We are a start-up that rents greeting robots to hotels, clinics and showrooms. Our first customers want them this year. We need a wheeled reception robot with a human outline: a skirted body, two arms that gesture, a screen for a face and a touch screen at the chest. It meets visitors, answers questions, points the way and leads them there. It carries nothing.

It works indoors among strangers, children included, who will push its head, pull its hands and lean on the screen. Moving joints must not trap fingers. It must notice people and stairs by itself, and staff need a stop button that cuts every drive. Our own technicians will change batteries and computers at the customer's site.

The maker is a small sheet-metal and prototype workshop. It has no laminating or resin-casting room, and there is no money for steel moulds, since the look may change after the first year.

| Need | Target or limit |
|---|---|
| Volume | 50 a year |
| Build cost | €9,000 at most |
| Height | 1,600 mm, ± 20 |
| Width and depth, arms hanging straight | 700 x 650 mm at most |
| Mass | 50 kg at most |
| Speed | 0.8 m/s at least |
| Floors | 10 mm door sills, 1:12 ramps |
| Running time | 8 h per charge, 24 V, 55 W mean draw |
| Push on head or hand | 50 N, without tipping or damage |
| Lean on chest screen | 100 N downward |
| Gestures | arm raised 80° forward; head turned 50° each way |
| Chest display | our 14.5 inch touch panel, VESA 75 with M4 |

# The design

**What visitors do to it**

The pushes size this robot, since it carries no payload. The fingertips hang about 600 mm below the shoulder, so 50 N there puts 30 N m on the shoulder. With the elbow bent, the fingertips are about 360 mm from the upper arm's axis, so 50 N twists the arm with 18 N m. A push on the head acts 1,455 mm above the floor, on a base that must pass doors. Steadiness and the 10 mm sill pull against each other.

**A base that climbs a sill and still stands**

Two driven wheels and four swivel castors let the robot turn on the spot. A rigid drive axle would lose its grip whenever a castor rides up on a sill, so each drive wheel hangs on a sprung swing arm. It can drop 15 mm and rise 11.

The castors are 50 mm. A 75 mm castor with about 30 mm of trail sweeps a radius of 68 mm, too much under this cover. The price is a steep climb: a 25 mm radius at a 10 mm edge asks 20/15 = 1.33 times the load. The front pair carries an estimated 127 N, which gives 169 N. The motors give 2 x 7.8 N m / 0.075 m = 208 N at the driver's current limit.

Grip comes from the springs. Each gives 2.04 N/mm x 27 mm = 55 N; the lever of 240/160 and the unit's own weight make that about 117 N on each tyre, half the robot's weight on the two. More would help grip but unload the castors, which hold the robot upright. Six acetal skids hang 12 mm above the floor between the castors. They clear the sill and catch a hard push.

Each 100 W motor runs at 3,000 rpm through 25:1, so the 150 mm wheel does 120 rpm, or 0.94 m/s. The ramp asks about 19 N of each wheel, 1.4 N m of the rated 6.7.

The chassis is 8 mm laser-cut aluminium, about 5 kg. Steel would add some 9 kg where it holds the base down, and the head could take 73 N instead of 61 before the robot tips. But the whole would then weigh 56 kg, 6 over the limit. Its edge also takes the M4 threads for the covers.

**One column instead of a frame**

A welded frame would need a jig and fill the space for electronics. Load-bearing shells would need laminate, which the maker cannot lay up. A stock 40 x 80 aluminium profile, 988 mm long, carries the body from the knee up. Aluminium plates at hem, knee and hip hold the shells; cross pins set the height of the upper two. Aluminium here keeps mass down and low.

The chest display hangs from the shoulder beam on a bent steel bracket, not on the chest shell. With 100 N at the middle of its lower edge, 144 mm ahead of the bracket's upright leg, and the panel's weight, that leg sees about 16 N m. At its nut holes 80 mm³ are left, which gives 200 MPa, below the 235 MPa yield of S235.

**A smooth skin without moulds**

At 50 a year, and with the look still open, injection moulds are out. The large plain shells are vacuum-formed ABS, 2.7 to 3 mm thick, on cheap tools. The skirt stops near the knee, the body's narrowest place, so it tapers one way and leaves its tool. Both hip shells come from one tool.

Chest, head, arms and hands need posts and lips, which a formed sheet lacks. They are sintered PA12, filled and painted. This costs more per piece but nothing in tooling.

**Arms that point, with two drives each**

Driving the shoulder's spread and the forearm's twist as well would add four drives. The cost limit decides against that: staff set these joints with a tool, and friction clamps hold them. The clamps hold an estimated 41 and 33 N m against the 30 and 18 asked.

The shoulder motor gives 3 N m, doubled by a toothed belt to 5.7 N m after losses. Taking 1.4 kg at the elbow and 0.5 kg at 400 mm, a level arm asks at most 5.2 N m. A 20 mm hollow shaft runs in two 6804 bearings, 27 mm apart. It holds an arm that hangs straight 25 mm off the chest's side, the least that a finger needs; a shaft 20 mm shorter would leave only 5. Spread outward, the arm tips its cap inward, to about 23. A sideways pull puts 30 N m / 27 mm = 1.1 kN on each, against a static rating of about 2.3 kN. At rated torque the belt pulls 3 / 0.0159 = 190 N on the small pulley, and the gearbox bears only about 60 N across its shaft. A stub and a third bearing outside the belt therefore share the pull.

At the elbow a bus servo rated 1.4 N m lifts about 0.5 kg x 9.81 x 0.16 m = 0.8 N m. Two 686 bearings, 59 mm apart, take the side loads: 18 N m / 59 mm = 305 N each, against 440 N allowed. Pushed the way it bends, the servo gives way. Guards fill the slots at the elbow, and a soft silicone boot covers the twist joint.

**A head that turns over its own cables**

The head turns on a hollow shaft in two 6805 bearings, through 2:1 spur gears. The axis is vertical, so its 2.5 N m meets only inertia and friction. The nod axis lies 90 mm below the head's middle: 1.8 kg x 9.81 x 0.09 x sin 15° = 0.4 N m of the servo's 1.4. Bearings on both sides leave the servo only torque. A guard that turns with the neck fills the head's slot, and a hollow in the chest leaves about 25 mm between its floor and the bowed chin.

**Power, senses and the stop button**

A 24 V, 20 Ah lithium iron phosphate battery lies low at the rear. Two relays in series feed the drives; the stop button opens both while the computers stay on. Lidar, sonars and cliff sensors slow or stop the robot; bumpers and cliff contacts also brake the wheels without any computer. At 1.5 m/s² a stop from full speed takes 0.94² / 3 = 0.3 m.

Looms rise beside the column through lined slots. Arm leads pass plug first through 11 mm bores, head leads through a 16 mm one.

**Built upward, opened from behind**

Wheel units, castors and skids go onto the chassis first, then the deck with the column. Hem plate, electronics rack and knee plate follow; then the skirt drops over the column. Hips, shoulder and neck units, chest, arms and head come next. Whatever service opens goes on last. With the rear cover off and two screws out, the battery slides back on its drawer. The hatch opens on computers and fuses.

**Check against the brief**

- Volume: not shown. No piece needs a steel injection mould, but hours per robot and delivery times have to be worked out, for the first ones this year too.
- Cost: not costed; parts and labour have to be priced before release. Formed ABS, sintered nylon, the stock column and the clamped arm joints serve it.
- Height: met, 1,602 mm.
- Width and depth: met, about 604 x 565 mm over the bumpers. Arms set outward make it wider, 660 mm as drawn.
- Mass: not shown, an estimated 47 kg without the missing parts. Every piece has to be weighed. The aluminium chassis saves some 9 kg and costs steadiness: the robot tips at 73 x 47/56 = 61 N on the head at best, which still clears 50 N. All that is still missing may add 3 kg at most.
- Speed: met, 0.94 m/s.
- People and stairs: to be tested. The cliff sensors see the floor 410 mm ahead of the castors and 360 astern, which leaves about 0.12 and 0.06 s to react before the 0.3 m stop. If sensors and driver take longer, the speed must come down.
- Sills: to be tested going forward. The motors have 208 - 169 = 39 N to spare, but the grip is thin: 169 N from tyres that carry 234. Missed backward from rest, because pulling back unloads the tyres. The navigation therefore turns the robot round and takes every sill forward.
- Ramp: met for driving, missed for standing. There is no holding brake, so the navigation never parks it there. But the stop button can halt it there, so both wheel motors need spring-applied brakes that hold at least 3 N m at the wheel, twice what the ramp asks. They add weight, and only 6 mm are free between each motor's back and the chassis's middle strip. Their room has to be worked out, and how hard they may grip at full speed.
- Running time: 480 Wh / 55 W = 8.7 h, to be tested with all brakes, on wheels and any on shoulders: holding them open may take only 480 / 8 - 55 = 5 W on average.
- Push on the head: to be tested. It should tip only at an estimated 61 N fore and aft or 72 N sideways, both at best, but castors lift from about 29 N and it leans before it recovers. A push fore or aft at the head's middle also drives the nod servo backward with 50 N x 0.09 m = 4.5 N m, over its 4.1 at stall; whether gears and stops survive has to be worked out.
- Push on the hand: missed fore and aft, to be tested sideways. Spar, clamps and bearings hold on paper, but a push fore and aft drives the shoulder motor and the elbow servo backward, and the elbow has no hard stop of its own. It needs steel stops at both ends, and their place has to be worked out: a pair 20 mm from the axis would put 18 N m / 20 mm / 2 = 450 N on each bearing, over the 440 allowed.
- Lean on the screen: to be tested. At mid-edge the bracket holds on paper, 200 MPa of 235; at a corner 17.8 N m of twist comes on top and has to be worked out. The load reaches it through the nylon housing and its six screws.
- Gestures: met in range, 90° and 60°; the arms have to be weighed, since 5.2 N m of 5.7 is close. Without power the arms and head sink, so the stop button drops a raised arm: the shoulders need brakes or dampers, still to be worked out.
- Display mount: met, VESA 75.
- Fingers: missed on paper under the head and beside a spread arm. The head's lower corner, when turned, passes the chest's brow at an estimated 8 mm, or 4 when bowed. A finger needs 25 mm (ISO 13854), so the brow must be cut back 25 - 4 = 21 mm. The depth camera sits just below its edge, so a new place with a clear view has to be worked out for it. The arms pass the screen's side at about 27 mm and, hanging straight, the chest's at 25. But spreading an arm tips its cap toward the chest, to 24 mm at the 9° drawn on the left and about 23 at the full 12°. Each arm must sit 3 mm further out, on a shaft that much longer, which leaves 23 + 3 = 26 mm. The slot round the shaft in the arm's cap, up to 8.5 mm wide, doesn't close, since arm and shaft swing together.
- Pulley bearing: not shown. If it takes two thirds of the belt's pull, the gearbox is still left with 63 N against its 60, before pretension. The split has to be worked out, or a stronger gearbox chosen.

The model that follows doesn't have the cut-back brow, the wheel brakes, the shoulders' brakes or dampers, the elbow stops or the last 3 mm of the shoulder shafts yet. I won't release it without them.

design.py (build123d, millimetres) builds the pieces and their assembly, and ends with product, the parts list, where each made piece names the folder of its shop programs. Its other words: bodies: what moves as one, the first standing still; joins: how the copies of a body hold; joints: a tree, each at 0 in the pose drawn; stops: copies that meet at the end of a range; couples: gears, screws, belts and cables; rolls: how it runs on the floor; springs: their two ends; cables: drawn only; order: each copy with the way it comes from, and how far; show: about six seconds of the product at work; along: threaded on before the wire is fixed; yearly: how many are made in a year; spec: the ratings, loads, sizes and flows of such a product; drives: what moves each axis; tools: tool points with their payload. Part 1 of 5:

FILE: design.py
"""Reception robot: a wheeled base, a skirted body with a chest screen, two gesturing arms and a screen for a face."""

import math
from functools import cache

from build123d import *


# ---------------------------------------------------------------- axes and pose
SIDES = (1, -1)  # the robot's left (+x), then its right
SHOULDER_X, SHOULDER_Z = 244, 1215  # where the swing and spread axes cross; hanging straight, the arm passes the chest at 25, which a finger needs, but fully spread at only 23
ELBOW_DROP, FOREARM = 237, 192  # shoulder to elbow, elbow to wrist
NOD_Y, NOD_Z, HEAD_Z = -30, 1365, 1455  # the nod axis, under the head's centre of mass; the middle of the head
SPREAD, TWIST, ELBOW_BEND = {1: 9, -1: 0}, {1: 0, -1: 65}, 8
SWING_RANGE, ELBOW_RANGE, PAN_RANGE, NOD_RANGE = (-25, 95), (0, 90), 65, 16  # the controller stays 5 short of the stops of swing and pan, and 1 short of the nod's
SPREAD_RANGE, TWIST_RANGE = 12, 80  # outward only; set with a tool and clamped, and the controller is told the angles


# ---------------------------------------------------------------- skin
def oval(front, back):
    """Half a section, from the middle of the front to the middle of the back: 2 is an ellipse, 4 nearly square."""
    turns = [(math.sin(k * math.pi / 12), -math.cos(k * math.pi / 12), front if k < 6 else back) for k in range(13)]
    return tuple((u / (r := (abs(u) ** n + abs(v) ** n) ** (1 / n)), v / r) for u, v, n in turns)


def blend(a, b, share):
    return tuple((u + (p - u) * share, v + (q - v) * share) for (u, v), (p, q) in zip(a, b))


ROUND, FULL, SQUARE = oval(2, 2), oval(2.3, 2.3), oval(4, 2.6)
FACET = ((0, -1), (0.19, -1), (0.38, -0.965), (0.57, -0.81), (0.76, -0.6), (0.93, -0.33), (1, 0))
FACET += tuple((u, -v) for u, v in FACET[-2::-1])  # a flat front between two slanted cheeks
LOBED = ((0, -0.945), (0.17, -0.97), (0.36, -1), (0.59, -0.9), (0.8, -0.71), (0.955, -0.39), (1, 0),
         (0.96, 0.27), (0.86, 0.51), (0.7, 0.72), (0.5, 0.88), (0.26, 0.97), (0, 1))  # two toes
HEELED = LOBED[:7] + ((1.01, 0.27), (0.985, 0.56), (0.89, 0.84), (0.67, 0.97), (0.33, 0.995), (0, 1))  # two low heels, over the rear castors
FACE = ((0, -1), (0.36, -0.997), (0.68, -0.96), (0.895, -0.82), (0.98, -0.58), (1, -0.3), (1, 0),
        (0.99, 0.27), (0.96, 0.52), (0.87, 0.72), (0.67, 0.88), (0.36, 0.972), (0, 1))  # from chin to crown

# Rows: height, half width, front, widest line, back
BASE_RIM, BASE_TOP, HEM_Z = 28, 195, 235
BASE = ((0, 297, -262, -80, 301, HEELED), (BASE_RIM, 295, -259, -80, 298, HEELED), (76, 291.5, -255, -78, 293, HEELED), (110, 289, -252, -77, 283, blend(LOBED, HEELED, 0.85)),
        (170, 281, -243, -73, 257, blend(LOBED, HEELED, 0.3)), (185, 277, -239, -72, 249, blend(LOBED, HEELED, 0.2)), (193, 270, -232, -71, 241, blend(LOBED, HEELED, 0.15)),
        (BASE_TOP, 261, -223, -70, 232, blend(LOBED, HEELED, 0.15)))
BODY = ((215, 260, -231, -65, 240, LOBED), (HEM_Z, 257, -228, -65, 237, LOBED), (262, 249, -221, -62, 231, LOBED), (300, 229, -205, -54, 212, blend(LOBED, ROUND, 0.2)),
        (360, 190, -175, -36, 178, blend(LOBED, ROUND, 0.55)), (420, 154, -146, -14, 146, blend(LOBED, ROUND, 0.9)), (476, 127, -123, 0, 123, ROUND),
        (531, 110, -108, 0, 108, ROUND), (590, 102, -101, 0, 101, blend(ROUND, FACET, 0.2)), (615, 101, -100, 0, 100, blend(ROUND, FACET, 0.2)),
        (670, 109, -103, 0, 103, blend(ROUND, FACET, 0.5)), (750, 123, -109, 0, 109, blend(ROUND, FACET, 0.8)), (833, 139, -116, 0, 116, FACET),
        (895, 147, -119, 0, 119, FACET), (935, 139, -115, 0, 115, FACET), (972, 126, -108, 0, 108, FACET), (1005, 119, -106, 0, 99, FACET),
        (1045, 131, -120, 0, 94, blend(FACET, SQUARE, 0.3)), (1090, 157, -154, 0, 96, blend(FACET, SQUARE, 0.6)), (1130, 173, -178, 0, 100, blend(FACET, SQUARE, 0.85)),
        (1190, 187, -170, 0, 102, SQUARE), (1240, 193, -156, 0, 93, SQUARE), (1266, 184, -148, 0, 79, SQUARE), (1281, 152, -140, 0, 63, SQUARE),
        (1288, 112, -132, 0, 51, SQUARE), (1291, 66, -122, 0, 39, SQUARE))
YOKE_LEAN = (1170, 1270, 0.15)  # between these heights the sections tip forward and up, to this slope
# The head's rows run from the face backward: depth, half width, chin, middle, crown
HEAD_FRONT = -72
HEAD = ((0, 102, -136, 0, 136, FACE), (2, 108, -141, 0, 141, FACE), (8, 112, -145, 0, 145, FACE), (24, 113, -146, 0, 147, FACE),
        (70, 111, -145, 0, 145, FACE), (110, 99, -133, 0, 130, blend(FACE, FULL, 0.4)), (136, 74, -101, 0, 98, blend(FACE, FULL, 0.8)),
        (148, 44, -60, 0, 58, FULL), (152, 16, -22, 0, 21, FULL))
# Arm rows, from the joint: height, half width, front, widest line, back, section, outward shift
UPPER_ARM = ((-190, 35, -35, 0, 35, ROUND, 0), (-180, 36, -36, 0, 36, ROUND, 0), (-125, 39, -40, 0, 40, FULL, 2), (-45, 39, -43, 0, 43, FULL, 1),
             (0, 37, -43, 0, 43, FULL, -1), (22, 31, -38, 0, 38, FULL, -5), (39, 22, -27, 0, 27, FULL, -10), (48, 12, -15, 0, 15, FULL, -13), (51, 4, -5, 0, 5, FULL, -14))
LOWER_ARM = ((-FOREARM - 10, 24, -21, 0, 21, FULL), (-FOREARM, 25, -22, 0, 22, FULL), (-113, 34, -26, 0, 26, FULL), (-45, 39, -31, 0, 31, FULL), (0, 38, -31, 0, 31, oval(2.6, 2.6)),
             (15, 35, -27, 0, 27, oval(2.8, 2.8)), (25, 31, -18, 0, 18, oval(3, 3)), (31, 25, -6, 0, 6, oval(3, 3)))
PALM = ((-88, 11, -40, 0, 39, oval(4, 4), -6), (-82, 14, -42, 0, 40, oval(3.5, 3.5), -6), (-55, 19, -45, 0, 40, oval(3, 3), -6), (-30, 22, -39, 0, 33, oval(2.5, 2.5), -5),
        (-14, 22, -25, 0, 25, FULL, -2), (-8, 23, -22, 0, 22, FULL, -1), (-1, 25, -22, 0, 22, FULL, 0))


@cache
def knots(rows):
    """Each row as a ring of 24 points, with its distance along the skin and its slopes, which never overshoot."""
    rings = []
    for z, half, front, mid, back, shape, *shift in rows:
        side = [(half * u, mid + v * (back - mid if v > 0 else mid - front)) for u, v in shape]
        rings.append([c for x, y in [(-x, y) for x, y in side[:0:-1]] + side[:-1] for c in (x + sum(shift), y, z)])
    steps = [math.hypot(b[0] - a[0], max(abs(b[1] - a[1]), abs(b[2] - a[2]))) for a, b in zip(rows, rows[1:])]
    rates = [[(v - u) / h for u, v in zip(a, b)] for a, b, h in zip(rings, rings[1:], steps)]
    slopes = [rates[0], *([2 * p * q / (p + q) if p * q > 0 else 0 for p, q in zip(a, b)] for a, b in zip(rates, rates[1:])), rates[-1]]
    return rings, steps, slopes


def ring_at(rows, s):
    rings, steps, slopes = knots(rows)
    k = 0
    while k < len(steps) - 1 and s > steps[k]:
        s, k = s - steps[k], k + 1
    t, h = s / steps[k], steps[k]
    flat = [(1 + 2 * t) * (1 - t) ** 2 * a + t * (1 - t) ** 2 * h * p + t * t * (3 - 2 * t) * b + t * t * (t - 1) * h * q
            for a, b, p, q in zip(rings[k], rings[k + 1], slopes[k], slopes[k + 1])]
    return [flat[i:i + 3] for i in range(0, len(flat), 3)]


def run_to(rows, z):
    """How far along the skin the height z lies."""
    low, high = 0, sum(knots(rows)[1])
    for _ in range(30):
        middle = (low + high) / 2
        low, high = (middle, high) if ring_at(rows, middle)[0][2] < z else (low, middle)
    return low


def section(rows, s, proud):
    """The flat ring at s on a skin that stands proud of the rows (or inside them, if negative)."""
    here, below, above = ([Vector(p) for p in ring_at(rows, s + d)] for d in (0, -0.5, 0.5))
    normals = [(here[(i + 1) % 24] - here[i - 1]).cross(above[i] - below[i]).normalized() for i in range(24)]
    rise = sum(n.Z for n in normals) / 24
    points = [p + Vector(n.X, n.Y, 0) * (proud * (1 - rise * n.Z) / (1 - n.Z ** 2)) + Vector(0, 0, proud * rise) for p, n in zip(here, normals)]
    start, end, slope = YOKE_LEAN
    t = min(max((here[0].Z - start) / (end - start), 0), 1)
    return [Vector(p.X, p.Y, p.Z - slope * t * t * (3 - 2 * t) * p.Y) for p in points]


def loop(points):
    return Edge.make_spline(points, periodic=True, parameters=list(range(len(points) + 1)))


@cache
def skin(rows, proud=0, low=-math.inf, high=math.inf, step=14):
    """A smooth solid through the rows between two heights."""
    start, end = run_to(rows, low), run_to(rows, high)
    count = max(round((end - start) / step), 5)
    return Solid.make_loft([Wire([loop(section(rows, start + (end - start) * k / count, proud))]) for k in range(count + 1)])


def on_skin(rows, z, around, proud=0):
    """A place on the skin, with its z axis outward. around: 0 is the middle of the front, 6 the left side, 12 the back."""
    s, t = run_to(rows, z), (12 + around) % 24
    here, below, above = (loop(section(rows, s + d, proud)).geom_adaptor() for d in (0, -0.5, 0.5))
    along = Vector(here.DN(t, 1)).normalized()
    return Plane(Vector(here.Value(t)), x_dir=along, z_dir=along.cross(Vector(above.Value(t)) - Vector(below.Value(t)))).location


# ---------------------------------------------------------------- features that many pieces share
LOW, HIGH = (Align.CENTER, Align.CENTER, Align.MIN), (Align.CENTER, Align.CENTER, Align.MAX)
UP, DOWN, AHEAD, BEHIND, LEFT, RIGHT = (0, 0, 1), (0, 0, -1), (0, -1, 0), (0, 1, 0), (1, 0, 0), (-1, 0, 0)
PITCH = {2.5: 0.45, 3: 0.5, 4: 0.7, 5: 0.8, 6: 1, 8: 1.25}
CLEAR = {2.5: 2.9, 3: 3.4, 4: 4.5, 5: 5.5, 6: 6.6, 8: 9}
BEND_RADIUS = {2: 2.5, 3: 4, 4: 5}  # inside, by thickness
PILOT, POST_D, WELL_D = 2.3, 8, 6.6  # for 2.9 tapping screws: the pilot hole, its post, the room for the head
LEAD_IN = 0.5


def facing(point, way, x=None):
    return Plane(point, x_dir=x, z_dir=way).location


def both(*points):
    """The points on the left, and their mirror images on the right."""
    return [(s * x, *rest) for x, *rest in points for s in SIDES]


def corners(x, y, at=(0, 0)):
    return [(at[0] + s * x, at[1] + t * y) for t in SIDES for s in SIDES]


def polar(radius, count, start=0):
    return [(radius * math.cos(a), radius * math.sin(a)) for a in (math.radians(start + 360 * k / count) for k in range(count))]


def on(frame, points, z=0, way=UP):
    """Places at these points of a frame, at height z."""
    return [frame * facing((x, y, z), way, LEFT) for x, y in points]


def bore(places, d, depth):
    with Locations(*places):
        Cylinder(d / 2, depth, align=HIGH, mode=Mode.SUBTRACT)


def through(places, d, reach=20):
    with Locations(*places):
        Cylinder(d / 2, 2 * reach, mode=Mode.SUBTRACT)


def pillars(places, d, length):
    return [p * Solid.make_cylinder(d / 2, length) for p in places]


def tap_drill(d, depth):
    """Diameter and depth of the drilled hole under a blind thread."""
    return round(d - PITCH[d], 1), depth + math.ceil(2 * PITCH[d])


def tapped(places, d, depth):
    core, deep = tap_drill(d, depth)
    hole = turned((0, 0), (d / 2, 0), (d / 2, -depth), (core / 2, -depth), (core / 2, -deep), (0, -deep - 0.3 * core))
    add([p * hole for p in places], mode=Mode.SUBTRACT)


def turned(*profile):
    """A solid of revolution about z through (radius, z) points."""
    return Solid.revolve(Face(Wire.make_polygon([(r, 0, z) for r, z in profile])), 360, Axis.Z)


def rounded(points, radius):
    """A flat outline whose corners are rounded; a third number gives a corner its own radius."""
    face = Face(Wire.make_polygon([(x, y, 0) for x, y, *_ in points]))
    face = face if face.normal_at().Z > 0 else -face
    for x, y, *own in points:
        if r := (own[0] if own else radius):
            face = face.fillet_2d(r, [face.vertices().sort_by_distance((x, y, 0))[0]])
    return face


def symmetric(half, radius):
    return rounded([*half, *[(-x, *rest) for x, *rest in half[::-1]]], radius)


def flange(edge, width, length, t, angle=90, end=0):
    """Bends a leg up from a sheet. edge: on the inside face, y off the sheet, z to the inside. Gives the same plane on the leg."""
    r, at = BEND_RADIUS[t], edge.location
    strip = Face(Wire.make_polygon([(x, 0, z) for x, z in ((-width / 2, 0), (width / 2, 0), (width / 2, -t), (-width / 2, -t))]))
    leg = at * Pos(0, 0, r) * Rot(angle, 0, 0) * Pos(0, 0, -r)
    add(at * Solid.revolve(strip, angle, Axis((0, 0, r), LEFT)))
    add(leg * Solid.extrude(symmetric([(width / 2, 0, 0), (width / 2, length)], end), (0, 0, -t)))
    return Plane(leg)


def edge_at(point, off, inside):
    return Plane(point, x_dir=Vector(off).cross(Vector(inside)), z_dir=inside)


def half_space(plane, start, side=1):
    return plane.location * Solid.make_box(3000, 3000, 600, Plane((-1500, -1500, start if side > 0 else start - 600)))


SEAM, LIP = 0.2, 3  # the gap to each side of a parting; how far the front half's lip reaches into the rear half


def half_shell(form, wall, parting, side):
    """One half of a cover: side -1 is the front, with a lip, and 1 the rear, with its rebate. form(proud) gives the whole."""
    keep = half_space(parting, SEAM if side > 0 else LIP, side)
    shell = (form(0) & keep).cut(form(-wall))
    if side > 0:
        return shell.cut(form(SEAM - wall / 2) & half_space(parting, LIP + 2 * SEAM, -1))
    return shell.cut(half_space(parting, -SEAM).cut(form(-SEAM - wall / 2)))


def screw_posts(form, wall, seats, length):
    """Posts from each seat (z toward the head) forward to the wall, with pilot holes."""
    add([form(-0.7 * wall) & p for p in pillars([s * Rot(180, 0, 0) for s in seats], POST_D, 160)])
    bore(seats, PILOT, length)


def screw_wells(form, wall, seats, floor):
    """Tubes from each seat back to the wall, open for the screw's head down to a floor."""
    add([form(-0.7 * wall) & p for p in pillars(seats, WELL_D + 3, 160)])
    through(seats, CLEAR[3], floor + 1)
    add(pillars([s * Pos(0, 0, floor) for s in seats], WELL_D, 160), mode=Mode.SUBTRACT)


# ---------------------------------------------------------------- standard parts
HEADS = {"ISO4762": {2.5: (4.5, 2.5, 2), 3: (5.5, 3, 2.5), 4: (7, 4, 3), 5: (8.5, 5, 4), 6: (10, 6, 5), 8: (13, 8, 6)},
         "ISO7380": {2.5: (4.7, 1.4, 1.5), 3: (5.7, 1.65, 2), 4: (7.6, 2.2, 2.5), 5: (9.5, 2.75, 3), 6: (10.5, 3.3, 4), 8: (14, 4.4, 5)},
         "TAPPING": {2.2: (4.2, 1.8, 1.6), 2.9: (5.5, 2.4, 2)}}  # across, high, key


@cache
def screw(name):
    kind, size = name.split()
    d, length = map(float, size.lstrip("M").split("x"))
    across, high, key = HEADS[kind][d]
    rim, crown = {"ISO4762": (0.9, 0.45), "ISO7380": (0.3, 0.25), "TAPPING": (0.55, 0.32)}[kind]
    tip = (0.1 * d, 0.8 * d) if kind == "TAPPING" else (0.4 * d, 0.1 * d)
    with BuildPart() as part:
        add(turned((0, -length), (tip[0], -length), (d / 2, tip[1] - length), (d / 2, 0), (across / 2, 0), (across / 2, rim * high), (crown * across + 0.2, high), (0, high)))
        with BuildSketch(Plane.XY.offset(high)):
            if kind == "TAPPING":
                Rectangle(1.4 * key, 0.3 * key)
                Rectangle(0.3 * key, 1.4 * key)
            else:
                RegularPolygon(key / 2, 6, major_radius=False)
        extrude(amount=-0.55 * high, mode=Mode.SUBTRACT)
    return part.part


@cache
def set_screw(d, length):
    with BuildPart() as part:
        Cylinder(d / 2, length, align=HIGH)
        with BuildSketch():
            RegularPolygon(d / 4, 6, major_radius=False)
        extrude(amount=-d / 2, mode=Mode.SUBTRACT)
    return part.part


@cache
def ring(inside, outside, high):
    with BuildPart() as part:
        Cylinder(outside / 2, high, align=LOW)
        Cylinder(inside / 2, high, align=LOW, mode=Mode.SUBTRACT)
    return part.part


SQUEEZE = 0.2  # by which a rubber sleeve is larger than its hole, all round
CLINCH = {3: (4.2, 6.3, 1.5), 4: (5.4, 7.9, 2), 5: (6.4, 8.7, 2)}  # self-clinching nuts: hole, across, high


@cache
def clinch_nut(d):
    hole, across, high = CLINCH[d]
    with BuildPart() as part:
        add(turned((d / 2, -0.9), (hole / 2, -0.9), (hole / 2, 0), (across / 2, 0), (across / 2, high), (d / 2, high)))
    return part.part


@cache
def cable_bush(hole, deep):
    """Pushed into a hole in a sheet, which squeezes it; its rim seats on z = 0."""
    r = hole / 2 + SQUEEZE
    with BuildPart() as bush:
        add(turned((r - 1.7, -deep), (r, -deep), (r, 0), (r + 1, 0), (r + 1, 1), (r - 1.2, 1), (r - 1.7, 0.5)))
    return bush.part


@cache
def nut(d, flats, high, collar=0):
    with BuildPart() as part:
        with BuildSketch():
            RegularPolygon(flats / 2, 6, major_radius=False)
        extrude(amount=high)
        if collar:
            Cylinder(0.46 * flats, high + collar, align=LOW)
        through([(0, 0)], d, high + collar)
    return part.part


@cache
def standoff(d, length, male=0):
    """Hexagon standoff on z = 0, tapped at its top, and at its foot unless that has a stud."""
    with BuildPart() as part:
        with BuildSketch():
            RegularPolygon({3: 5.5, 4: 7, 5: 8}[d] / 2, 6, major_radius=False)
        extrude(amount=length)
        if male:
            Cylinder(d / 2, male, align=HIGH)
        bore([(0, 0, length)], d, length - 2 if male else length)
    return part.part


@cache
def stud(d, length):
    """Self-clinching; its head lies flush in the sheet's far face, on z = 0."""
    with BuildPart() as part:
        Cylinder(d / 2, length, align=LOW)
        chamfer(part.edges().sort_by(Axis.Z)[-1], 0.12 * d)
    return part.part


@cache
def dowel(d, length):
    with BuildPart() as part:
        Cylinder(d / 2, length, align=LOW)
        chamfer(part.edges().filter_by(GeomType.CIRCLE), 0.1 * d)
    return part.part


@cache
def parallel_key(width, length, high=None):
    """DIN 6885 A, lying along z, its floor on x = 0."""
    with BuildPart() as part:
        with BuildSketch(Plane.YZ):
            SlotOverall(length, width, rotation=90)
        extrude(amount=high or width)
    return part.part


@cache
def circlip(groove, outside, thick):
    """DIN 471."""
    with BuildPart() as part:
        with BuildSketch():
            Circle(outside / 2)
            with Locations((outside / 2 - 1, 0)):
                RectangleRounded(5, 9, 1.5)
            Circle(groove / 2, mode=Mode.SUBTRACT)
            Rectangle(outside, 1.5, align=(Align.MIN, Align.CENTER), mode=Mode.SUBTRACT)
        extrude(amount=thick)
    return part.part


@cache
def disc_spring(inside, outside, thick, high):
    """A conical spring washer, as pressed."""
    with BuildPart() as part:
        add(turned((outside / 2, 0), (outside / 2, thick), (inside / 2, high), (inside / 2, high - thick)))
    return part.part


BEARINGS = {6804: (20, 23.8, 32, 7), 6805: (25, 28.8, 37, 7), 686: (6, 8.2, 13, 5)}  # bore, over the inner ring, outside, width


def inner_ring(number):
    d, land, _, width = BEARINGS[number]
    return ring(d, land, width)


def outer_ring(number):
    _, land, outside, width = BEARINGS[number]
    return ring(land + 0.2, outside, width)


# Bus servo: its output turns about z, the case hangs below z = 0 with its long end toward -y.
SERVO_W, SERVO_L, SERVO_H, SERVO_END = 29, 48, 34, 12.5
HORN_D, HORN_H, HORN_HOLES = 19, 5, polar(7, 4, 45)
SERVO_FACE_HOLES, SERVO_SIDE_HOLES, SERVO_THREAD = both((11.5, 9.5), (11.5, -32.5)), corners(6, 10, (0, -18)), 6
SERVO_FACE = on(Pos(), SERVO_FACE_HOLES)
SERVO_SIDE = on(facing((SERVO_W / 2, 0, -SERVO_H / 2), LEFT, DOWN), SERVO_SIDE_HOLES)
HORN_FACE, HORN_MIDDLE = on(Pos(), HORN_HOLES, HORN_H), [Pos(0, 0, HORN_H)]


@cache
def make_servo():
    with BuildPart() as case:
        with BuildSketch():
            with Locations((0, SERVO_END - SERVO_L / 2)):
                RectangleRounded(SERVO_W, SERVO_L, 2.5)
        extrude(amount=-SERVO_H)
        bore([(0, 0, 0), (0, 0, 4 - SERVO_H)], 6.1, 4)
        bore(SERVO_FACE + SERVO_SIDE, 2.5, SERVO_THREAD)
    return case.part


@cache
def make_horn():
    """The output with its 25-tooth spline; the idler opposite looks the same."""
    with BuildPart() as horn:
        Cylinder(HORN_D / 2, HORN_H, align=LOW)
        bore([(0, 0, 0.3)], HORN_D, 1)
        Cylinder(3, 8)
        bore(HORN_FACE + HORN_MIDDLE, 2.5, HORN_H)
    return horn.part


@cache
def module(length, width, high, ear, fins=0):
    """A cased electronic unit on z = 0, with a screw flange at each end and its sockets in a strip along the top."""
    with BuildPart() as unit:
        with BuildSketch():
            RectangleRounded(length + 4 * ear, width, 3)
        extrude(amount=2)
        with BuildSketch():
            RectangleRounded(length, width, 2)
        extrude(amount=high)
        if fins:
            with Locations((0, width / 6, high)), GridLocations(length / (fins + 1), 0, fins, 1):
                Box(length / (fins + 1) / 2, width / 2, 8, mode=Mode.SUBTRACT)
        with Locations((0, socket_line(width), high)):
            Box(length - 8, 7, 4, mode=Mode.SUBTRACT)
        through(module_holes(length, width, high, ear), CLEAR[ear - 1])
    return unit.part


def socket_line(width):
    return min(8 - width / 2, 0)


def module_holes(length, width, high, ear, fins=0):
    return corners(length / 2 + ear, width / 2 - 10) if width > 70 else both((length / 2 + ear, 0))


# ---------------------------------------------------------------- base
STEEL = 4  # swing arms and angles
# The castors stand as far out as the cover lets them swivel, and carry half of the robot's weight. A hard push leans it on its wheel springs, and then onto its skids
CHASSIS_Z, CHASSIS_T = 68, 8
FLOOR = CHASSIS_Z + CHASSIS_T  # the chassis's top face
CHASSIS_GAP, CHASSIS_NOTCH = 4, (64, 44)  # its rim follows the cover; the bumpers' leads rise through a notch at each end
WHEEL_WINDOW = ((26, -38), (138, -38), (138, -72), (226, -72, 12), (226, 112, 12), (138, 112), (138, 58), (26, 58))  # the whole wheel unit comes out through it
CASTORS, CASTOR_HOLES, CASTOR_D, CASTOR_TRAIL, CASTOR_TURN = both((190, -181), (215, 223)), corners(24, 24), 50, 15, 35
CASTOR_PLATES = [Pos(x, y) * Rot(0, 0, -math.copysign(CASTOR_TURN, x * y)) for x, y in CASTORS]  # each lies square to the rim
SKIDS, SKID_D, SKID_CLEAR, SKID_CHAMFER, SKID_THREAD = both((97, -235), (273, 20), (145, 268)), 25, 12, 2, 20  # between the castors; they pass over a 10 mm sill
WHEEL_D, WHEEL_W, WHEEL_X, WHEEL_Y, RIM_D = 150, 36, 172, 10, 120
# The swing arm's inner face, the room between its legs, its pivot: so low that braking takes only 0.26 N off the tyre for each newton
ARM_X, ARM_SPAN, PIVOT_Y, PIVOT_Z = 144, 44, -150, 42
AXLE = (WHEEL_Y - PIVOT_Y, WHEEL_D / 2 - PIVOT_Z)  # from the pivot
BLOCK, BLOCK_THREAD, ARM_NECK = (41.6, 36, 38), 14, 32
BLOCK_HOLES, BUSH = corners(13, 12.5), (12, 14, 20, 12)  # bush: bore, seat, flange, length
SLEEVE_BORE, SPRING_POST_THREAD = 8.2, 12
SPRING_X, SPRING_Y, SPRING_SEAT, SPRING_TAB, SPRING_SLOT = 124, 90, 104, 36, (22, 11)
SPRING_D, SPRING_WIRE, SPRING_COILS, SPRING_FITTED, SPRING_FREE = 20, 1.9, 11, 55, 82
BUMP_Z = 122  # the spring post's step, which ends the wheel's rise
GEARHEAD, GEARHEAD_HOLES, AXLE_D, HUB_START, HUB_END = 80, polar(47, 4, 45), 12, 5.5, 28  # 80 mm motor flange; the hub's ends from it
WHEEL_MOTOR_L = 112  # with its gearhead, from the flange
AXLE_KEY = (4, 16, 16)  # DIN 6885: width, length, middle
POSTS, POST_ACROSS, POST_LENGTH, POST_THREAD = both((70, -120), (160, -104), (150, 132)), 20, 100, 19
DECK_T, DECK = 6, ((48, -213), (178, -140), (178, 146), (72, 188))
DECK_Z = FLOOR + POST_LENGTH
DECK_TOP = DECK_Z + DECK_T
COVER_WALL, PAINT_T, COVER_RESTS, COVER_REST_D = 3, 0.05, both((80, -178)), 20
COVER_REST_H = BASE_TOP - COVER_WALL - DECK_TOP
# Both covers are screwed from outside into lugs on the chassis's rim, the front one at its sides; its toes lie on two plain lugs
COVER_SCREWS, COVER_GUIDES = ([on_skin(BASE, FLOOR - 3, s * a) for a in places for s in SIDES] for places in ((6, 6.7, 7.4, 11), (2.5,)))
RIM_LUG_W, RIM_THREAD, RIM_LEAN = 24, 11, 0.5  # the leaning cover lies on each lug's upper edge, and so much off its screw hole
RIM_LUGS, GUIDE_LUGS = ([seat * Pos(0, 0, -COVER_WALL - RIM_LEAN) for seat in seats] for seats in (COVER_SCREWS, COVER_GUIDES))
COLLAR_Y, COLLAR_D, COLLAR_WALL = 10, 200, 3
COLLAR_HOLE, COVER_PARTING, COVER_SEAM = COLLAR_D + 2, Plane(z_dir=BEHIND, origin=(0, COLLAR_Y, 0)), 0.5
LIDAR_Y, LIDAR_D, LIDAR_H, LIDAR_HOLES = -170, 76, 41, polar(28, 3, -90)
LIDAR_SLOT = LIDAR_D + 3  # open to the collar's hole
BATTERY, BATTERY_Y, TRAY_T, PAD_T = (200, 140, 92), 140, 2, 2
STRAP_W, STRAP_HOLES, STRAP_STUD, TRAY_HOLES = 34, both((119, -8)), (5, 12), both((82, 92))
BUMPER_TOP, BUMPER_T = 55, 4
SONARS = [on_skin(BASE, 106, s * a) for a in (0.36, 3.15, 3.65, 10.8) for s in SIDES]  # the last pair, astern
SONAR_D = 18
WHEEL_DRIVER, WHEEL_DRIVER_AT = (140, 62, 30, 5, 9), Pos(0, -172, FLOOR) * Rot(0, 0, 180)
EDGE_RELAY, EDGE_RELAY_AT = (70, 30, 22, 4), Pos(0, -119, FLOOR)
SENSOR_HUB, SENSOR_HUB_AT = (150, 40, 18, 4), Pos(0, -76, FLOOR) * Rot(0, 0, 180)
COVER_PLUG, COVER_PLUGS_AT = (64, 16, 16, 4), [Pos(x, y, FLOOR) * Rot(0, 0, 90) for x, y in ((-240, -35), (-148, 192))]  # each parts all leads of its cover at once
SMALL_UNITS = ((EDGE_RELAY_AT, EDGE_RELAY), (SENSOR_HUB_AT, SENSOR_HUB), *[(plug, COVER_PLUG) for plug in COVER_PLUGS_AT])
BOARD_T, BOARD_STANDOFF, BOARD_EDGE = 1.6, 8, 5
DOCK_Z, DOCK_Y, DOCK_SIZE, DOCK_DEEP, DOCK_WALL = 116, 293, (172, 46), 30, 3  # its contacts lie 6 behind the face of the rear bumper
DOCK_CONTACTS, SWITCH_X, BEACON_X, SOCKET_X, SWITCH_D, BEACON_D, SOCKET_D = (48, -48), -22, 0, 22, 19, 10, 12
DOCK_HOLES = ((SWITCH_X, SWITCH_D + 0.4), (BEACON_X, BEACON_D + 0.4), (SOCKET_X, SOCKET_D + 0.4), *[(x, CLEAR[6]) for x in DOCK_CONTACTS])
DOCK_WINDOW, DOCK_SCREWS = (130, 34), [on_skin(BASE, DOCK_Z, 12 + s * 0.85) for s in SIDES]  # through the rear cover's window a socket wrench reaches every nut
BUMPER_LEADS, BUMPER_LEAD_D = [on_skin(BASE, 44, a) for a in (0, 12)], 6
RISER_X, RISER = 73, (22, 50)  # the cable ways beside the column
COLUMN_W, COLUMN_D, COLUMN_CORES = 40, 80, ((0, 20), (0, -20))
ANGLE_W, ANGLE_FOOT, ANGLE_HOLE_X, ANGLE_HIGH, ANGLE_HOLE_Z = 70, 38, 27, 46, 32
ANGLE_FEET = [(COLUMN_W / 2 + ANGLE_HOLE_X, y) for _, y in COLUMN_CORES]
HEM_POSTS, HEM_POST_LENGTH = both((42, -60), (42, 80)), 55
COLLAR_HIGH = HEM_POST_LENGTH - 0.4


def board_holes(size):
    return corners(size[0] / 2 - BOARD_EDGE, size[1] / 2 - BOARD_EDGE)


def plan(frame, points):
    """Where these points of a frame lie, seen from above."""
    return [tuple((frame * Pos(*p)).position)[:2] for p in points]


def risers(reach=20):
    with BuildPart() as ways:
        with BuildSketch():
            with Locations(*both((RISER_X, 0))):
                SlotOverall(RISER[1], RISER[0], rotation=90)
        extrude(amount=reach, both=True)
    return ways.part


@cache
def riser_liner(deep):
    """Guards the cables from a cable way's edge; its rim seats on z = 0."""
    wide, long = RISER
    with BuildPart() as liner:
        for grow, height in ((SQUEEZE, -deep), (2, 1)):
            with BuildSketch():
                SlotOverall(long + 2 * grow, wide + 2 * grow, rotation=90)
                SlotOverall(long - 2.4, wide - 2.4, rotation=90, mode=Mode.SUBTRACT)
            extrude(amount=height)
    return liner.part


@cache
def make_chassis():
    rim = section(BASE, run_to(BASE, FLOOR), -COVER_WALL - CHASSIS_GAP)
    with BuildPart() as plate:
        with BuildSketch():
            add(Face(Wire([loop([(p.X, p.Y, 0) for p in rim])])))
            with Locations(*[(0, lead.position.Y) for lead in BUMPER_LEADS]):
                SlotOverall(*CHASSIS_NOTCH, rotation=90, mode=Mode.SUBTRACT)
            for lug in map(Plane, RIM_LUGS + GUIDE_LUGS):
                with Locations(Pos(lug.origin.X, lug.origin.Y) * Rot(0, 0, math.degrees(math.atan2(lug.z_dir.Y, lug.z_dir.X)))):
                    SlotOverall(2 * RIM_LUG_W, RIM_LUG_W, align=(Align.MAX, Align.CENTER))
            add([rounded([(s * x, *rest) for x, *rest in WHEEL_WINDOW], 6) for s in SIDES], mode=Mode.SUBTRACT)
        extrude(amount=CHASSIS_T)
        through([p for castor in CASTOR_PLATES for p in plan(castor, CASTOR_HOLES)], 6)
        through(plan(Pos(0, BATTERY_Y), TRAY_HOLES), 5)
        through(plan(WHEEL_DRIVER_AT, module_holes(*WHEEL_DRIVER)), 4)
        through([p for frame, unit in SMALL_UNITS for p in plan(frame, module_holes(*unit))], 3)
        through(both(*plan(Pos(ARM_X - ARM_SPAN / 2, PIVOT_Y), BLOCK_HOLES), (SPRING_X, SPRING_Y)), CLEAR[5])
        through(POSTS + SKIDS, CLEAR[8])
        tapped([Pos(0, 0, -CHASSIS_Z) * lug * Pos(0, 0, 0.5) for lug in RIM_LUGS], 4, RIM_THREAD)
    return plate.part


@cache
def make_skid():
    """Hangs under the chassis's rim, which lies on z = 0, and meets the floor before the robot can tip."""
    with BuildPart() as skid:
        Cylinder(SKID_D / 2, CHASSIS_Z - SKID_CLEAR, align=HIGH)
        chamfer(skid.edges().sort_by(Axis.Z)[0], SKID_CHAMFER)
        chamfer(skid.edges().sort_by(Axis.Z)[-1], LEAD_IN)
        tapped([Pos()], 8, SKID_THREAD)
    return skid.part


@cache
def make_castor_plate():
    with BuildPart() as plate:
        with BuildSketch():
            RectangleRounded(60, 60, 5)
        extrude(amount=-2)
        through(CASTOR_HOLES, 6.2)
        add(turned((0, -2), (14, -2), (18, -5.6), (4, -5.6), (4, -12.2), (6, -12.2), (4, -14), (0, -14)))  # upper race and king pin
    return plate.part


@cache
def make_castor_fork():
    axle = (CASTOR_TRAIL, CASTOR_D / 2 - CHASSIS_Z)
    with BuildPart() as fork:
        with BuildSketch(Plane.YZ):
            add(rounded([(-20, -10, 0), (20, -10, 0), (axle[0] + 9, axle[1] - 7), (axle[0] - 6, axle[1] - 7)], 5))
        extrude(amount=14.5, both=True)
        with Locations((0, 0, -12)):
            Box(25, 100, 60, align=HIGH, mode=Mode.SUBTRACT)
        add(turned((0, -10), (20, -10), (18, -5.8), (0, -5.8)))  # lower race
        through([(0, 0, -8)], 8.2, 6)
        with Locations(facing((0, *axle), LEFT)):
            Cylinder(3, 35)
    return fork.part


@cache
def make_castor_wheel():
    with BuildPart() as wheel:
        Cylinder(CASTOR_D / 2, 20)
        fillet(wheel.edges().filter_by(GeomType.CIRCLE), 3)
        Cylinder(7, 24.6)
        through([(0, 0)], 6.2)
    return wheel.part


@cache
def make_left_swing_arm():
    """Its origin is on the pivot, at the face that carries the motor."""
    (y, z), r, half = AXLE, BEND_RADIUS[STEEL], GEARHEAD / 2 + 2
    front, neck, tab, fold = -19, ARM_NECK / 2, SPRING_Y - PIVOT_Y, SPRING_SEAT - PIVOT_Z + r
    with BuildPart() as arm:
        with BuildSketch(Plane.YZ):
            add(rounded([(front, -neck, 0), (45, -neck), (y - half, z - half), (y + half, z - half), (y + half + 10, fold), (tab + SPRING_TAB / 2, fold, 0),
                         (tab + SPRING_TAB / 2, fold + 22), (y + half, fold + 22), (y - half, z + half), (84, neck), (front, neck, 0)], 6))
        extrude(amount=STEEL)
        web = flange(edge_at((0, front, 0), AHEAD, RIGHT), ARM_NECK, ARM_SPAN - 2 * r, STEEL)
        flange(Plane(web.location * Pos(0, ARM_SPAN - 2 * r)), ARM_NECK, 12 - front, STEEL, end=6)
        flange(edge_at((0, tab, fold), DOWN, RIGHT), SPRING_TAB, 30, STEEL, end=3)
        with BuildSketch(Plane.XY.offset(fold)):
            with Locations((SPRING_X - ARM_X, tab)):
                SlotOverall(*SPRING_SLOT, rotation=90)
        extrude(amount=-20, mode=Mode.SUBTRACT)
        motor = facing((0, y, z), LEFT, BEHIND)
        through([facing((0, 0, 0), LEFT)], 8.4, 60)
        through([motor], 34.4, 6)
        through(on(motor, GEARHEAD_HOLES), CLEAR[5], 6)
    return arm.part


@cache
def make_right_swing_arm():
    with BuildPart() as arm:
        add(mirror(make_left_swing_arm(), Plane.YZ, mode=Mode.PRIVATE))
    return arm.part


@cache
def make_pivot_block():
    """Hangs under the chassis, which lies on z = 0."""
    with BuildPart() as block:
        Box(*BLOCK, align=HIGH)
        through([facing((0, 0, PIVOT_Z - CHASSIS_Z), LEFT)], BUSH[1], 30)
        chamfer(block.edges().filter_by(GeomType.CIRCLE), LEAD_IN)
        tapped(on(Pos(), BLOCK_HOLES), 5, BLOCK_THREAD)
    return block.part


@cache
def make_bush():
    inside, seat, rim, length = (v / k for v, k in zip(BUSH, (2, 2, 2, 1)))
    with BuildPart() as bush:
        add(turned((inside, 1), (rim, 1), (rim, 0), (seat, 0), (seat, 1 - length), (inside, 1 - length)))
    return bush.part


def sleeve(inside, outside, length, edge=LEAD_IN):
    with BuildPart() as tube:
        add(ring(inside, outside, length))
        chamfer(tube.edges().filter_by(GeomType.CIRCLE).filter_by(lambda e: e.radius > outside / 2 - 0.01), edge)
    return tube.part


@cache
def make_pivot_sleeve():
    return sleeve(SLEEVE_BORE, BUSH[0] - 0.06, ARM_SPAN)


@cache
def make_spring_post():
    step, head = BUMP_Z - FLOOR, SPRING_SEAT + SPRING_FITTED - FLOOR
    with BuildPart() as post:
        add(turned((0, 0), (4, 0), (4.5, 0.5), (4.5, step), (7.25, step), (7.25, head), (11, head), (11, head + 3.5), (10.5, head + 4), (0, head + 4)))
        tapped([facing((0, 0, 0), DOWN)], 5, SPRING_POST_THREAD)
    return post.part


@cache
def make_wheel_spring():
    return ring(SPRING_D - 2 * SPRING_WIRE, SPRING_D, SPRING_FITTED)


@cache
def make_wheel_motor():
    """Brushless motor with its gearhead; the flange lies on z = 0."""
    with BuildPart() as motor:
        with BuildSketch():
            RectangleRounded(GEARHEAD, GEARHEAD, 6)
        extrude(amount=-50)
        Cylinder(38, WHEEL_MOTOR_L, align=HIGH)
        Cylinder(17, 3, align=LOW)
        bore([(0, 0, 3)], 15.1, 13)
        bore(GEARHEAD_HOLES, 5, 12)
    return motor.part


@cache
def make_wheel_shaft():
    width, length, middle = AXLE_KEY
    with BuildPart() as shaft:
        add(turned((0, -10), (7.5, -10), (7.5, HUB_START), (AXLE_D / 2, HUB_START), (AXLE_D / 2, HUB_END - 0.5), (0, HUB_END - 0.5)))
        add(Pos(AXLE_D / 2 - 2.5, 0, middle) * parallel_key(width, length), mode=Mode.SUBTRACT)
        bore([(0, 0, HUB_END)], 4, 12)
    return shaft.part


RIM_HOLES, RIM_HOLE_D, AXLE_KEYWAY = polar(34, 6), 20, AXLE_D / 2 + 1.8


@cache
def make_wheel_rim():
    inner, outer, r = WHEEL_X - ARM_X - WHEEL_W / 2, WHEEL_X - ARM_X + WHEEL_W / 2, RIM_D / 2
    with BuildPart() as rim:
        add(turned((AXLE_D / 2, HUB_START), (14, HUB_START), (14.5, HUB_START + 0.5), (14.5, inner), (r - 1, inner), (r, inner + 1), (r, outer - 1), (r - 1, outer),
                   (r - 6, outer), (r - 7, outer - 1), (r - 7, HUB_END), (AXLE_D / 2, HUB_END)))
        through(RIM_HOLES, RIM_HOLE_D, 60)
        Box(AXLE_KEYWAY, AXLE_KEY[0], 100, align=(Align.MIN, Align.CENTER, Align.CENTER), mode=Mode.SUBTRACT)
    return rim.part


@cache
def make_tyre():
    with BuildPart() as tyre:
        Cylinder(WHEEL_D / 2, WHEEL_W)
        fillet(tyre.edges().filter_by(GeomType.CIRCLE), 8)
        through([(0, 0)], RIM_D + 0.1)
    return tyre.part


@cache
def make_post():
    with BuildPart() as post:
        Cylinder(POST_ACROSS / 2, POST_LENGTH, align=LOW)
        chamfer(post.edges().filter_by(GeomType.CIRCLE), LEAD_IN)
        tapped([facing((0, 0, 0), DOWN), Pos(0, 0, POST_LENGTH)], 8, POST_THREAD)
    return post.part


@cache
def make_deck():
    with BuildPart() as deck:
        with BuildSketch():
            add(symmetric(DECK, 25))
        extrude(amount=DECK_T)
        add(risers(), mode=Mode.SUBTRACT)
        through([(0, LIDAR_Y + 12)], 16)
        through(POSTS + list(COLUMN_CORES), CLEAR[8])
        through(both(*ANGLE_FEET), 5)
        through(HEM_POSTS, CLEAR[5])
        through(plan(Pos(0, LIDAR_Y), LIDAR_HOLES), CLEAR[3])
    return deck.part


@cache
def make_lidar():
    with BuildPart() as lidar:
        r = LIDAR_D / 2
        add(turned((0, 0), (r, 0), (r, 19), (r - 2, 19), (r - 2, 21), (r - 1, 21), (r - 3, LIDAR_H - 3), (r - 6, LIDAR_H), (0, LIDAR_H)))
        bore([facing((x, y, 0), DOWN) for x, y in LIDAR_HOLES], 3, 6)
        bore([facing((x, -r, 30), AHEAD) for x in (-11, 11)], 9, 6)  # laser and lens
    return lidar.part


@cache
def make_battery():
    with BuildPart() as pack:
        Box(*BATTERY, align=LOW)
        fillet(pack.edges(), 5)
    return pack.part


@cache
def make_battery_tray():
    """A drawer: with the two screws of its rear tongues out, it slides back from under the deck with the battery strapped on it."""
    half = BATTERY[1] / 2 + 0.5 - BEND_RADIUS[TRAY_T]
    ear, (x, y), (u, v) = STRAP_W / 2, STRAP_HOLES[0], TRAY_HOLES[0]
    with BuildPart() as tray:
        with BuildSketch():
            add(symmetric([(60, -half, 0), (60, y - ear), (x + 9, y - ear), (x + 9, y + ear), (u + 16, y + ear), (u + 16, v + 10), (u - 16, v + 10),
                           (u - 16, half - 6, 2), (60, half - 6, 2), (60, half, 0)], 4))
        extrude(amount=TRAY_T)
        for s in SIDES:
            flange(edge_at((0, s * half, TRAY_T), (0, s, 0), UP), 120, 20, TRAY_T, end=4)
        through(STRAP_HOLES, STRAP_STUD[0])
        through(TRAY_HOLES, CLEAR[5])
    return tray.part


@cache
def make_battery_pad():
    with BuildPart() as pad:
        with BuildSketch():
            RectangleRounded(116, BATTERY[1] - 12, 6)
        extrude(amount=PAD_T)
    return pad.part


@cache
def make_battery_strap():
    """Its origin is on the tray, between its feet."""
    r, high, half = BEND_RADIUS[TRAY_T], PAD_T + BATTERY[2], BATTERY[0] / 2 + 0.5
    leg = high - 2 * r - TRAY_T
    with BuildPart() as strap:
        with Locations((0, 0, high)):
            Box(2 * (half - r), STRAP_W, TRAY_T, align=LOW)
        for s in SIDES:
            flange(edge_at((s * (half - r), 0, high), (s, 0, 0), DOWN), STRAP_W, leg, TRAY_T)
            flange(edge_at((s * (half + TRAY_T), 0, TRAY_T + r), DOWN, (s, 0, 0)), STRAP_W, 23, TRAY_T, end=4)
        through([(x, 0) for x, _ in STRAP_HOLES], CLEAR[5], 5)
    return strap.part


def board(size):
    with BuildPart() as bare:
        with BuildSketch():
            RectangleRounded(*size, 3)
        extrude(amount=BOARD_T)
        through(board_holes(size), 3.2)
    return bare.part


@cache
def make_collar():
    """Hides the column and the cables between the deck and the skirt."""
    return ring(COLLAR_D - 2 * COLLAR_WALL, COLLAR_D, COLLAR_HIGH)


def cover_half(side):
    """Side -1 is the front, which slides off forward, past the lidar; the rear slides off backward, for the battery."""
    with BuildPart() as cover:
        add(skin(BASE, 0, BASE_RIM, step=7) & half_space(COVER_PARTING, side * COVER_SEAM, side))
        add(skin(BASE, -COVER_WALL, BASE_RIM - 5, step=7), mode=Mode.SUBTRACT)
        through([(0, COLLAR_Y, BASE_TOP)], COLLAR_HOLE, 10)
        through(BUMPER_LEADS, BUMPER_LEAD_D, 8)
        through(SONARS, SONAR_D, 8)
        through(COVER_SCREWS, CLEAR[4], 6)
        through(DOCK_SCREWS, CLEAR[3], 6)
        with BuildSketch(Plane.XY.offset(BASE_TOP)):
            SlotCenterPoint((0, LIDAR_Y / 2), (0, LIDAR_Y), LIDAR_SLOT)
        extrude(amount=10, both=True, mode=Mode.SUBTRACT)
        with BuildSketch(Plane((0, DOCK_Y, DOCK_Z), LEFT, BEHIND)):
            SlotOverall(*DOCK_WINDOW)
        extrude(amount=-DOCK_DEEP, mode=Mode.SUBTRACT)
    return cover.part


@cache
def make_front_cover():
    return cover_half(-1)


@cache
def make_rear_cover():
    return cover_half(1)


@cache
def make_cover_rest():
    with BuildPart() as rest:
        Cylinder(COVER_REST_D / 2, COVER_REST_H, align=LOW)
        fillet(rest.edges().sort_by(Axis.Z)[-1], 4)
    return rest.part

@cache
def bumper(side):
    with BuildPart() as strip:
        add(skin(BASE, BUMPER_T, BASE_RIM, BUMPER_TOP, step=5) & half_space(COVER_PARTING, side * COVER_SEAM, side))
        add(skin(BASE, 0.1, BASE_RIM - 4, BUMPER_TOP + 4, step=5), mode=Mode.SUBTRACT)
    return strip.part


@cache
def make_sonar():
    """Ultrasonic transducer in its rubber sleeve, whose ridge springs out behind the wall; z = 0 is the cover's face."""
    r = SONAR_D / 2 + SQUEEZE
    with BuildPart() as sonar:
        add(turned((0, -18), (r - 1, -18), (r, -8), (r + 0.6, -4), (r, -4), (r, 0.5), (11, 0.5), (10, 2.5), (7, 2.5), (6.5, 1), (0, 1)))
    return sonar.part


@cache
def make_dock_panel():
    """Lies over the rear cover's window, and is screwed to it from inside."""
    with BuildPart() as panel:
        with BuildSketch(Plane((0, DOCK_Y, DOCK_Z), LEFT, BEHIND)):
            RectangleRounded(*DOCK_SIZE, 14)
        whole = extrude(amount=-DOCK_DEEP)
        fillet(panel.faces().sort_by(Axis.Y)[-1].edges(), 2)
        with BuildSketch(Plane((0, DOCK_Y - DOCK_WALL, DOCK_Z), LEFT, BEHIND)):
            RectangleRounded(DOCK_SIZE[0] - 2 * DOCK_WALL, DOCK_SIZE[1] - 2 * DOCK_WALL, 11)
        extrude(amount=-DOCK_DEEP, mode=Mode.SUBTRACT)
        add([whole & post for post in pillars([seat * Pos(0, 0, -1) for seat in DOCK_SCREWS], POST_D, DOCK_DEEP)])
        add(skin(BASE, PAINT_T, DOCK_Z - 30, DOCK_Z + 30, step=7), mode=Mode.SUBTRACT)
        through(DOCK_SCREWS, PILOT, 9)
        for x, d in DOCK_HOLES:
            through([facing((x, DOCK_Y, DOCK_Z), BEHIND)], d, 5)
    return panel.part


CONTACT_STUD, CONTACT_RELIEF, CONTACT_NUT = 19, (4.6, 2), (6, 10, 5.2)  # the lug lies between two nuts, so that no plastic is in its clamp
RING_LUG_T, RING_LUG_REACH, RING_LUG_BARREL = 0.8, 11, (4.5, 9)


@cache
def make_contact_lug():
    with BuildPart() as lug:
        with BuildSketch():
            Circle(6)
            SlotCenterPoint((RING_LUG_REACH / 2, 0), (0, 0), RING_LUG_BARREL[0] + 1)
        extrude(amount=RING_LUG_T)
        add(pillars([Pos(RING_LUG_REACH, 0)], *RING_LUG_BARREL))
        through([(0, 0)], 6.4)
    return lug.part


@cache
def make_dock_contact():
    core, width = CONTACT_RELIEF
    with BuildPart() as contact:
        add(turned((0, -CONTACT_STUD), (2.4, -CONTACT_STUD), (3, 0.6 - CONTACT_STUD), (3, -width), (core / 2, -width), (core / 2, 0), (11, 0), (11, 2), (10, 3), (0, 3)))
    return contact.part


@cache
def panel_part(d, rim, high, deep, well):
    """A switch, socket or sensor for a round hole: the rim seats on z = 0."""
    with BuildPart() as part:
        add(turned((0, -deep), (d / 2, -deep), (d / 2, 0), (rim / 2, 0), (rim / 2, high / 2), (rim / 2 - 1.5, high), (well / 2, high), (well / 2, high - 1.5), (0, high - 1.5)))
    return part.part


# ---------------------------------------------------------------- column and plates
PLATE_T, BEAM_T = 3, 8
HEM_PLATE_Z, KNEE_PLATE_Z, HIP_PLATE_Z, BEAM_Z = DECK_TOP + HEM_POST_LENGTH, 592, 945, 1170
HEM_TOP, BEAM_TOP, COLUMN_LENGTH = HEM_PLATE_Z + PLATE_T, BEAM_Z + BEAM_T, BEAM_Z - DECK_TOP
SLOT = ((4.1, 20), (4.1, 17.5), (11, 17.5), (11, 12.6), (4.6, 6.2))  # half a T-slot 8 of a 40 series profile: across, from the core
HOLLOW = ((17.5, 7), (11.4, 7), (4.6, 13.8))
COLUMN_THREAD = 22
COLUMN_PIN, COLUMN_PIN_SEAT = (6, 60), 5.98  # the knee and hip plates rest on these, which sets their heights
COLUMN_PINS = [facing((COLUMN_W / 2, 0, z - COLUMN_PIN[0] / 2), LEFT) for z in (KNEE_PLATE_Z, HIP_PLATE_Z)]
SKIRT_IN, SKIRT_WALL, SKIRT_TOP = 3.2, 2.85, 606  # the skirt lies this far under the skin, so that the hips lap over it
SKIRT_SCREWS = [on_skin(BODY, 256, a, -SKIRT_IN) for a in (7.9, 16.1, 8.85, 12, 15.15)]  # two in the skirt, three in the hatch
SKIRT_GUIDES, TAB_GAP = [on_skin(BODY, 256, a, -SKIRT_IN) for a in (3, 21)], 0.3
HATCH_PARTING, HATCH_SEAM = Plane(z_dir=BEHIND, origin=(0, 112, 0)), 0.5  # all of the skirt behind this is the hatch
HATCH_SCREWS = [on_skin(BODY, z, 12 + s * a, -SKIRT_IN) for z, a in ((455, 1.15), (350, 2.9)) for s in SIDES]
HATCH_VENTS, VENT_D = [on_skin(BODY, z, 12 + 0.3 * k, -SKIRT_IN) for z in range(340, 400, 12) for k in range(-4, 5)], 7
# The computers and converters stand behind the column and face the hatch; the power board, with all fuses but the screen's, and the fan lie right under it
RACK = facing((0, COLUMN_D / 2 + PLATE_T, 0), BEHIND, RIGHT)
RACK_OUTLINE, RACK_SCREWS = ((12, 266), (12, 286), (80, 286), (80, 250), (170, 250), (170, 286), (116, 380), (66, 440), (14, 480)), ((0, 276), (0, 469))
HOST, HOST_AT = (130, 100, 36, 5, 11), RACK * Pos(0, 336) * Rot(0, 0, 180)
NAVIGATOR, NAVIGATOR_AT = (100, 70, 30, 5, 7), RACK * Pos(0, 425)
CONVERTER, CONVERTERS_AT = (62, 50, 24, 5, 5), [RACK * Pos(x, z) * Rot(0, 0, turn) for x, z, turn in ((-104, 335, 90), (-124, 268, 180), (124, 268, 180))]
SCREEN_FUSE, SCREEN_FUSE_AT = (44, 20, 22, 5), RACK * Pos(90, 335) * Rot(0, 0, 90)
RACK_UNITS = ((HOST_AT, HOST), (NAVIGATOR_AT, NAVIGATOR), *[(c, CONVERTER) for c in CONVERTERS_AT], (SCREEN_FUSE_AT, SCREEN_FUSE))
UNIT_HOLES = [p for frame, unit in RACK_UNITS for p in plan(RACK.inverse() * frame, module_holes(*unit))]
POWER_BOARD, POWER_BOARD_AT = (160, 84), Pos(0, 162, HEM_TOP + BOARD_STANDOFF)
POWER_PLUGS = {"cover": (-73, 14), "logic": (-73, -7), "host": (-73, -19), "battery": (-52, -33), "stop": (-30, -34), "sense": (-8, -35),
               "motion": (42, -33), "servos": (59, -33), "wheels": (72, 0)}
FAN, FAN_H, FAN_AT, FAN_HOLES = 50, 15, (-110, 146), corners(20, 20)
# The cliff sensors look out through the lidar's gap. The cover stays 20 degrees off their axes. They see the floor 410 ahead of the castors and 360 astern;
# a ramped stop from 0.94 m/s takes 300
CLIFFS = [Pos(s * x, y) * Rot(0, 0, s * turn) for x, y, turn in ((105, -198, 20), (102, 187, 160)) for s in SIDES]
CLIFF, CLIFF_TILT, CLIFF_HOLES, CLIFF_HOLE = (18, 20, 13), 30, both((14, 0)), 10
# The motion board stands behind the column in the chest, next to the joints that it drives. Its x runs to the robot's right
MOTION_BOARD, MOTION_RACK, MOTION_RACK_SCREWS = (110, 110), RACK * Pos(0, 1045), ((0, -30), (0, 30))
MOTION_BOARD_AT = MOTION_RACK * Pos(0, 0, BOARD_STANDOFF)
MOTION_PLUGS = {**{f"{side} {name}": (s * x, y) for side, s in (("left", -1), ("right", 1)) for name, x, y in (("motor", 22, 47), ("encoder", 39, 47), ("elbow", 38, -22))},
                "pan": (-13, -22), "nod": (13, -22), "servos": (-32, -46), "sense": (0, -47), "drives": (34, -46), "presence": (38, 8)}
CONTROLLER_AT = (0, 8)
KNEE_R, KNEE_TAB_Y, KNEE_SENSOR_Z, KNEE_SENSOR_D, KNEE_PAD_Y = 91, 87, 547, 16, 110
KNEE_FLOAT, KNEE_SPIGOT, KNEE_HOLE, KNEE_SENSOR_L = 1.5, 24, 28, 28  # the trim may lie this far off the sensor; its spigot; the skirt's hole
KNEE_VENTS, KNEE_VENT_D = [on_skin(BODY, 510, a, -SKIRT_IN) for a in (-0.33, 0, 0.33)], 3
HIP_PLATE, BELT_SCREWS = ((46, -100), (120, -28), (120, 28), (46, 100)), corners(60, 72)
LUG_T = 5
READER, READER_AT = (86, 62, 21, 4), facing((0, -79, HIP_PLATE_Z), DOWN, LEFT)


def column_section():
    """The outline and the hollows of the 40 x 80 profile."""
    slot = [(-u, v) for u, v in SLOT] + list(SLOT[::-1])
    core, half, r = COLUMN_CORES[0][1], COLUMN_W / 2, 1.5
    side = [(v, y + u) for y in (-core, core) for u, v in slot]
    end = [(half, core + half - r), (half - r, core + half), *[(-u, core + v) for u, v in slot], (r - half, core + half), (-half, core + half - r)]
    outline = side + end + [(-x, -y) for x, y in side + end]
    upper = list(HOLLOW) + [(-x, y) for x, y in HOLLOW[::-1]]
    return outline, upper + [(-x, -y) for x, y in upper], [(c, 6.8) for c in COLUMN_CORES] + [(c, 4.5) for c in corners(15.5, core + 15.5)]


@cache
def make_column():
    outline, hollow, bores = column_section()
    with BuildPart() as column:
        with BuildSketch():
            Polygon(*outline, align=None)
            Polygon(*hollow, align=None, mode=Mode.SUBTRACT)
            for centre, d in bores:
                with Locations(centre):
                    Circle(d / 2, mode=Mode.SUBTRACT)
        extrude(amount=COLUMN_LENGTH)
        bore(on(Pos(), COLUMN_CORES, way=DOWN) + on(Pos(), COLUMN_CORES, COLUMN_LENGTH), 8, COLUMN_THREAD)
        bore([Pos(0, 0, -DECK_TOP) * pin for pin in COLUMN_PINS], COLUMN_PIN_SEAT, COLUMN_W)
    return column.part


@cache
def make_slot_nut():
    """For slot 8; z = 0 is the profile's face."""
    with BuildPart() as part:
        with BuildSketch(Plane.XZ):
            add(symmetric([(3.9, -0.6), (3.9, -2.5), (7, -2.5), (7, -5), (4.5, -8)], 0))
        extrude(amount=10, both=True)
        through([(0, 0)], 6)
    return part.part


@cache
def make_column_angle():
    """Its back lies on x = 0, its foot on z = 0."""
    toe = STEEL + BEND_RADIUS[STEEL]
    with BuildPart() as angle:
        with BuildSketch():
            add(rounded([(toe, -ANGLE_W / 2, 0), (ANGLE_FOOT, -ANGLE_W / 2), (ANGLE_FOOT, ANGLE_W / 2), (toe, ANGLE_W / 2, 0)], 5))
        extrude(amount=STEEL)
        flange(edge_at((toe, 0, STEEL), RIGHT, UP), ANGLE_W, ANGLE_HIGH - toe, STEEL, end=5)
        through([(ANGLE_HOLE_X, y) for _, y in COLUMN_CORES], CLEAR[5])
        through([facing((0, y, ANGLE_HOLE_Z), LEFT) for _, y in COLUMN_CORES], CLEAR[6])
    return angle.part


def column_ways():
    """Cuts the window for the column, and the cable ways, through a plate."""
    window = Solid.extrude(symmetric([(COLUMN_W / 2 + 1, -COLUMN_D / 2 - 1), (COLUMN_W / 2 + 1, COLUMN_D / 2 + 1)], 1.5), (0, 0, 20))
    add([Pos(0, 0, -10) * window, risers(10)], mode=Mode.SUBTRACT)


def skirt_tab(seat):
    """The edge at which the hem plate bends up to lie against the skirt at this seat, and the angle of that bend."""
    normal, r = Plane(seat).z_dir, BEND_RADIUS[PLATE_T]
    touch = seat.position - normal * (SKIRT_WALL + TAB_GAP) - Vector(0, 0, HEM_PLATE_Z)
    out, lean = Vector(normal.X, normal.Y, 0).normalized(), math.asin(normal.Z)
    centre = touch - normal * (PLATE_T + r)
    rise = centre.Z - PLATE_T - r
    start = centre + out * (rise * math.tan(lean))
    return edge_at((start.X, start.Y, PLATE_T), out, UP), 90 + math.degrees(lean), rise / math.cos(lean)
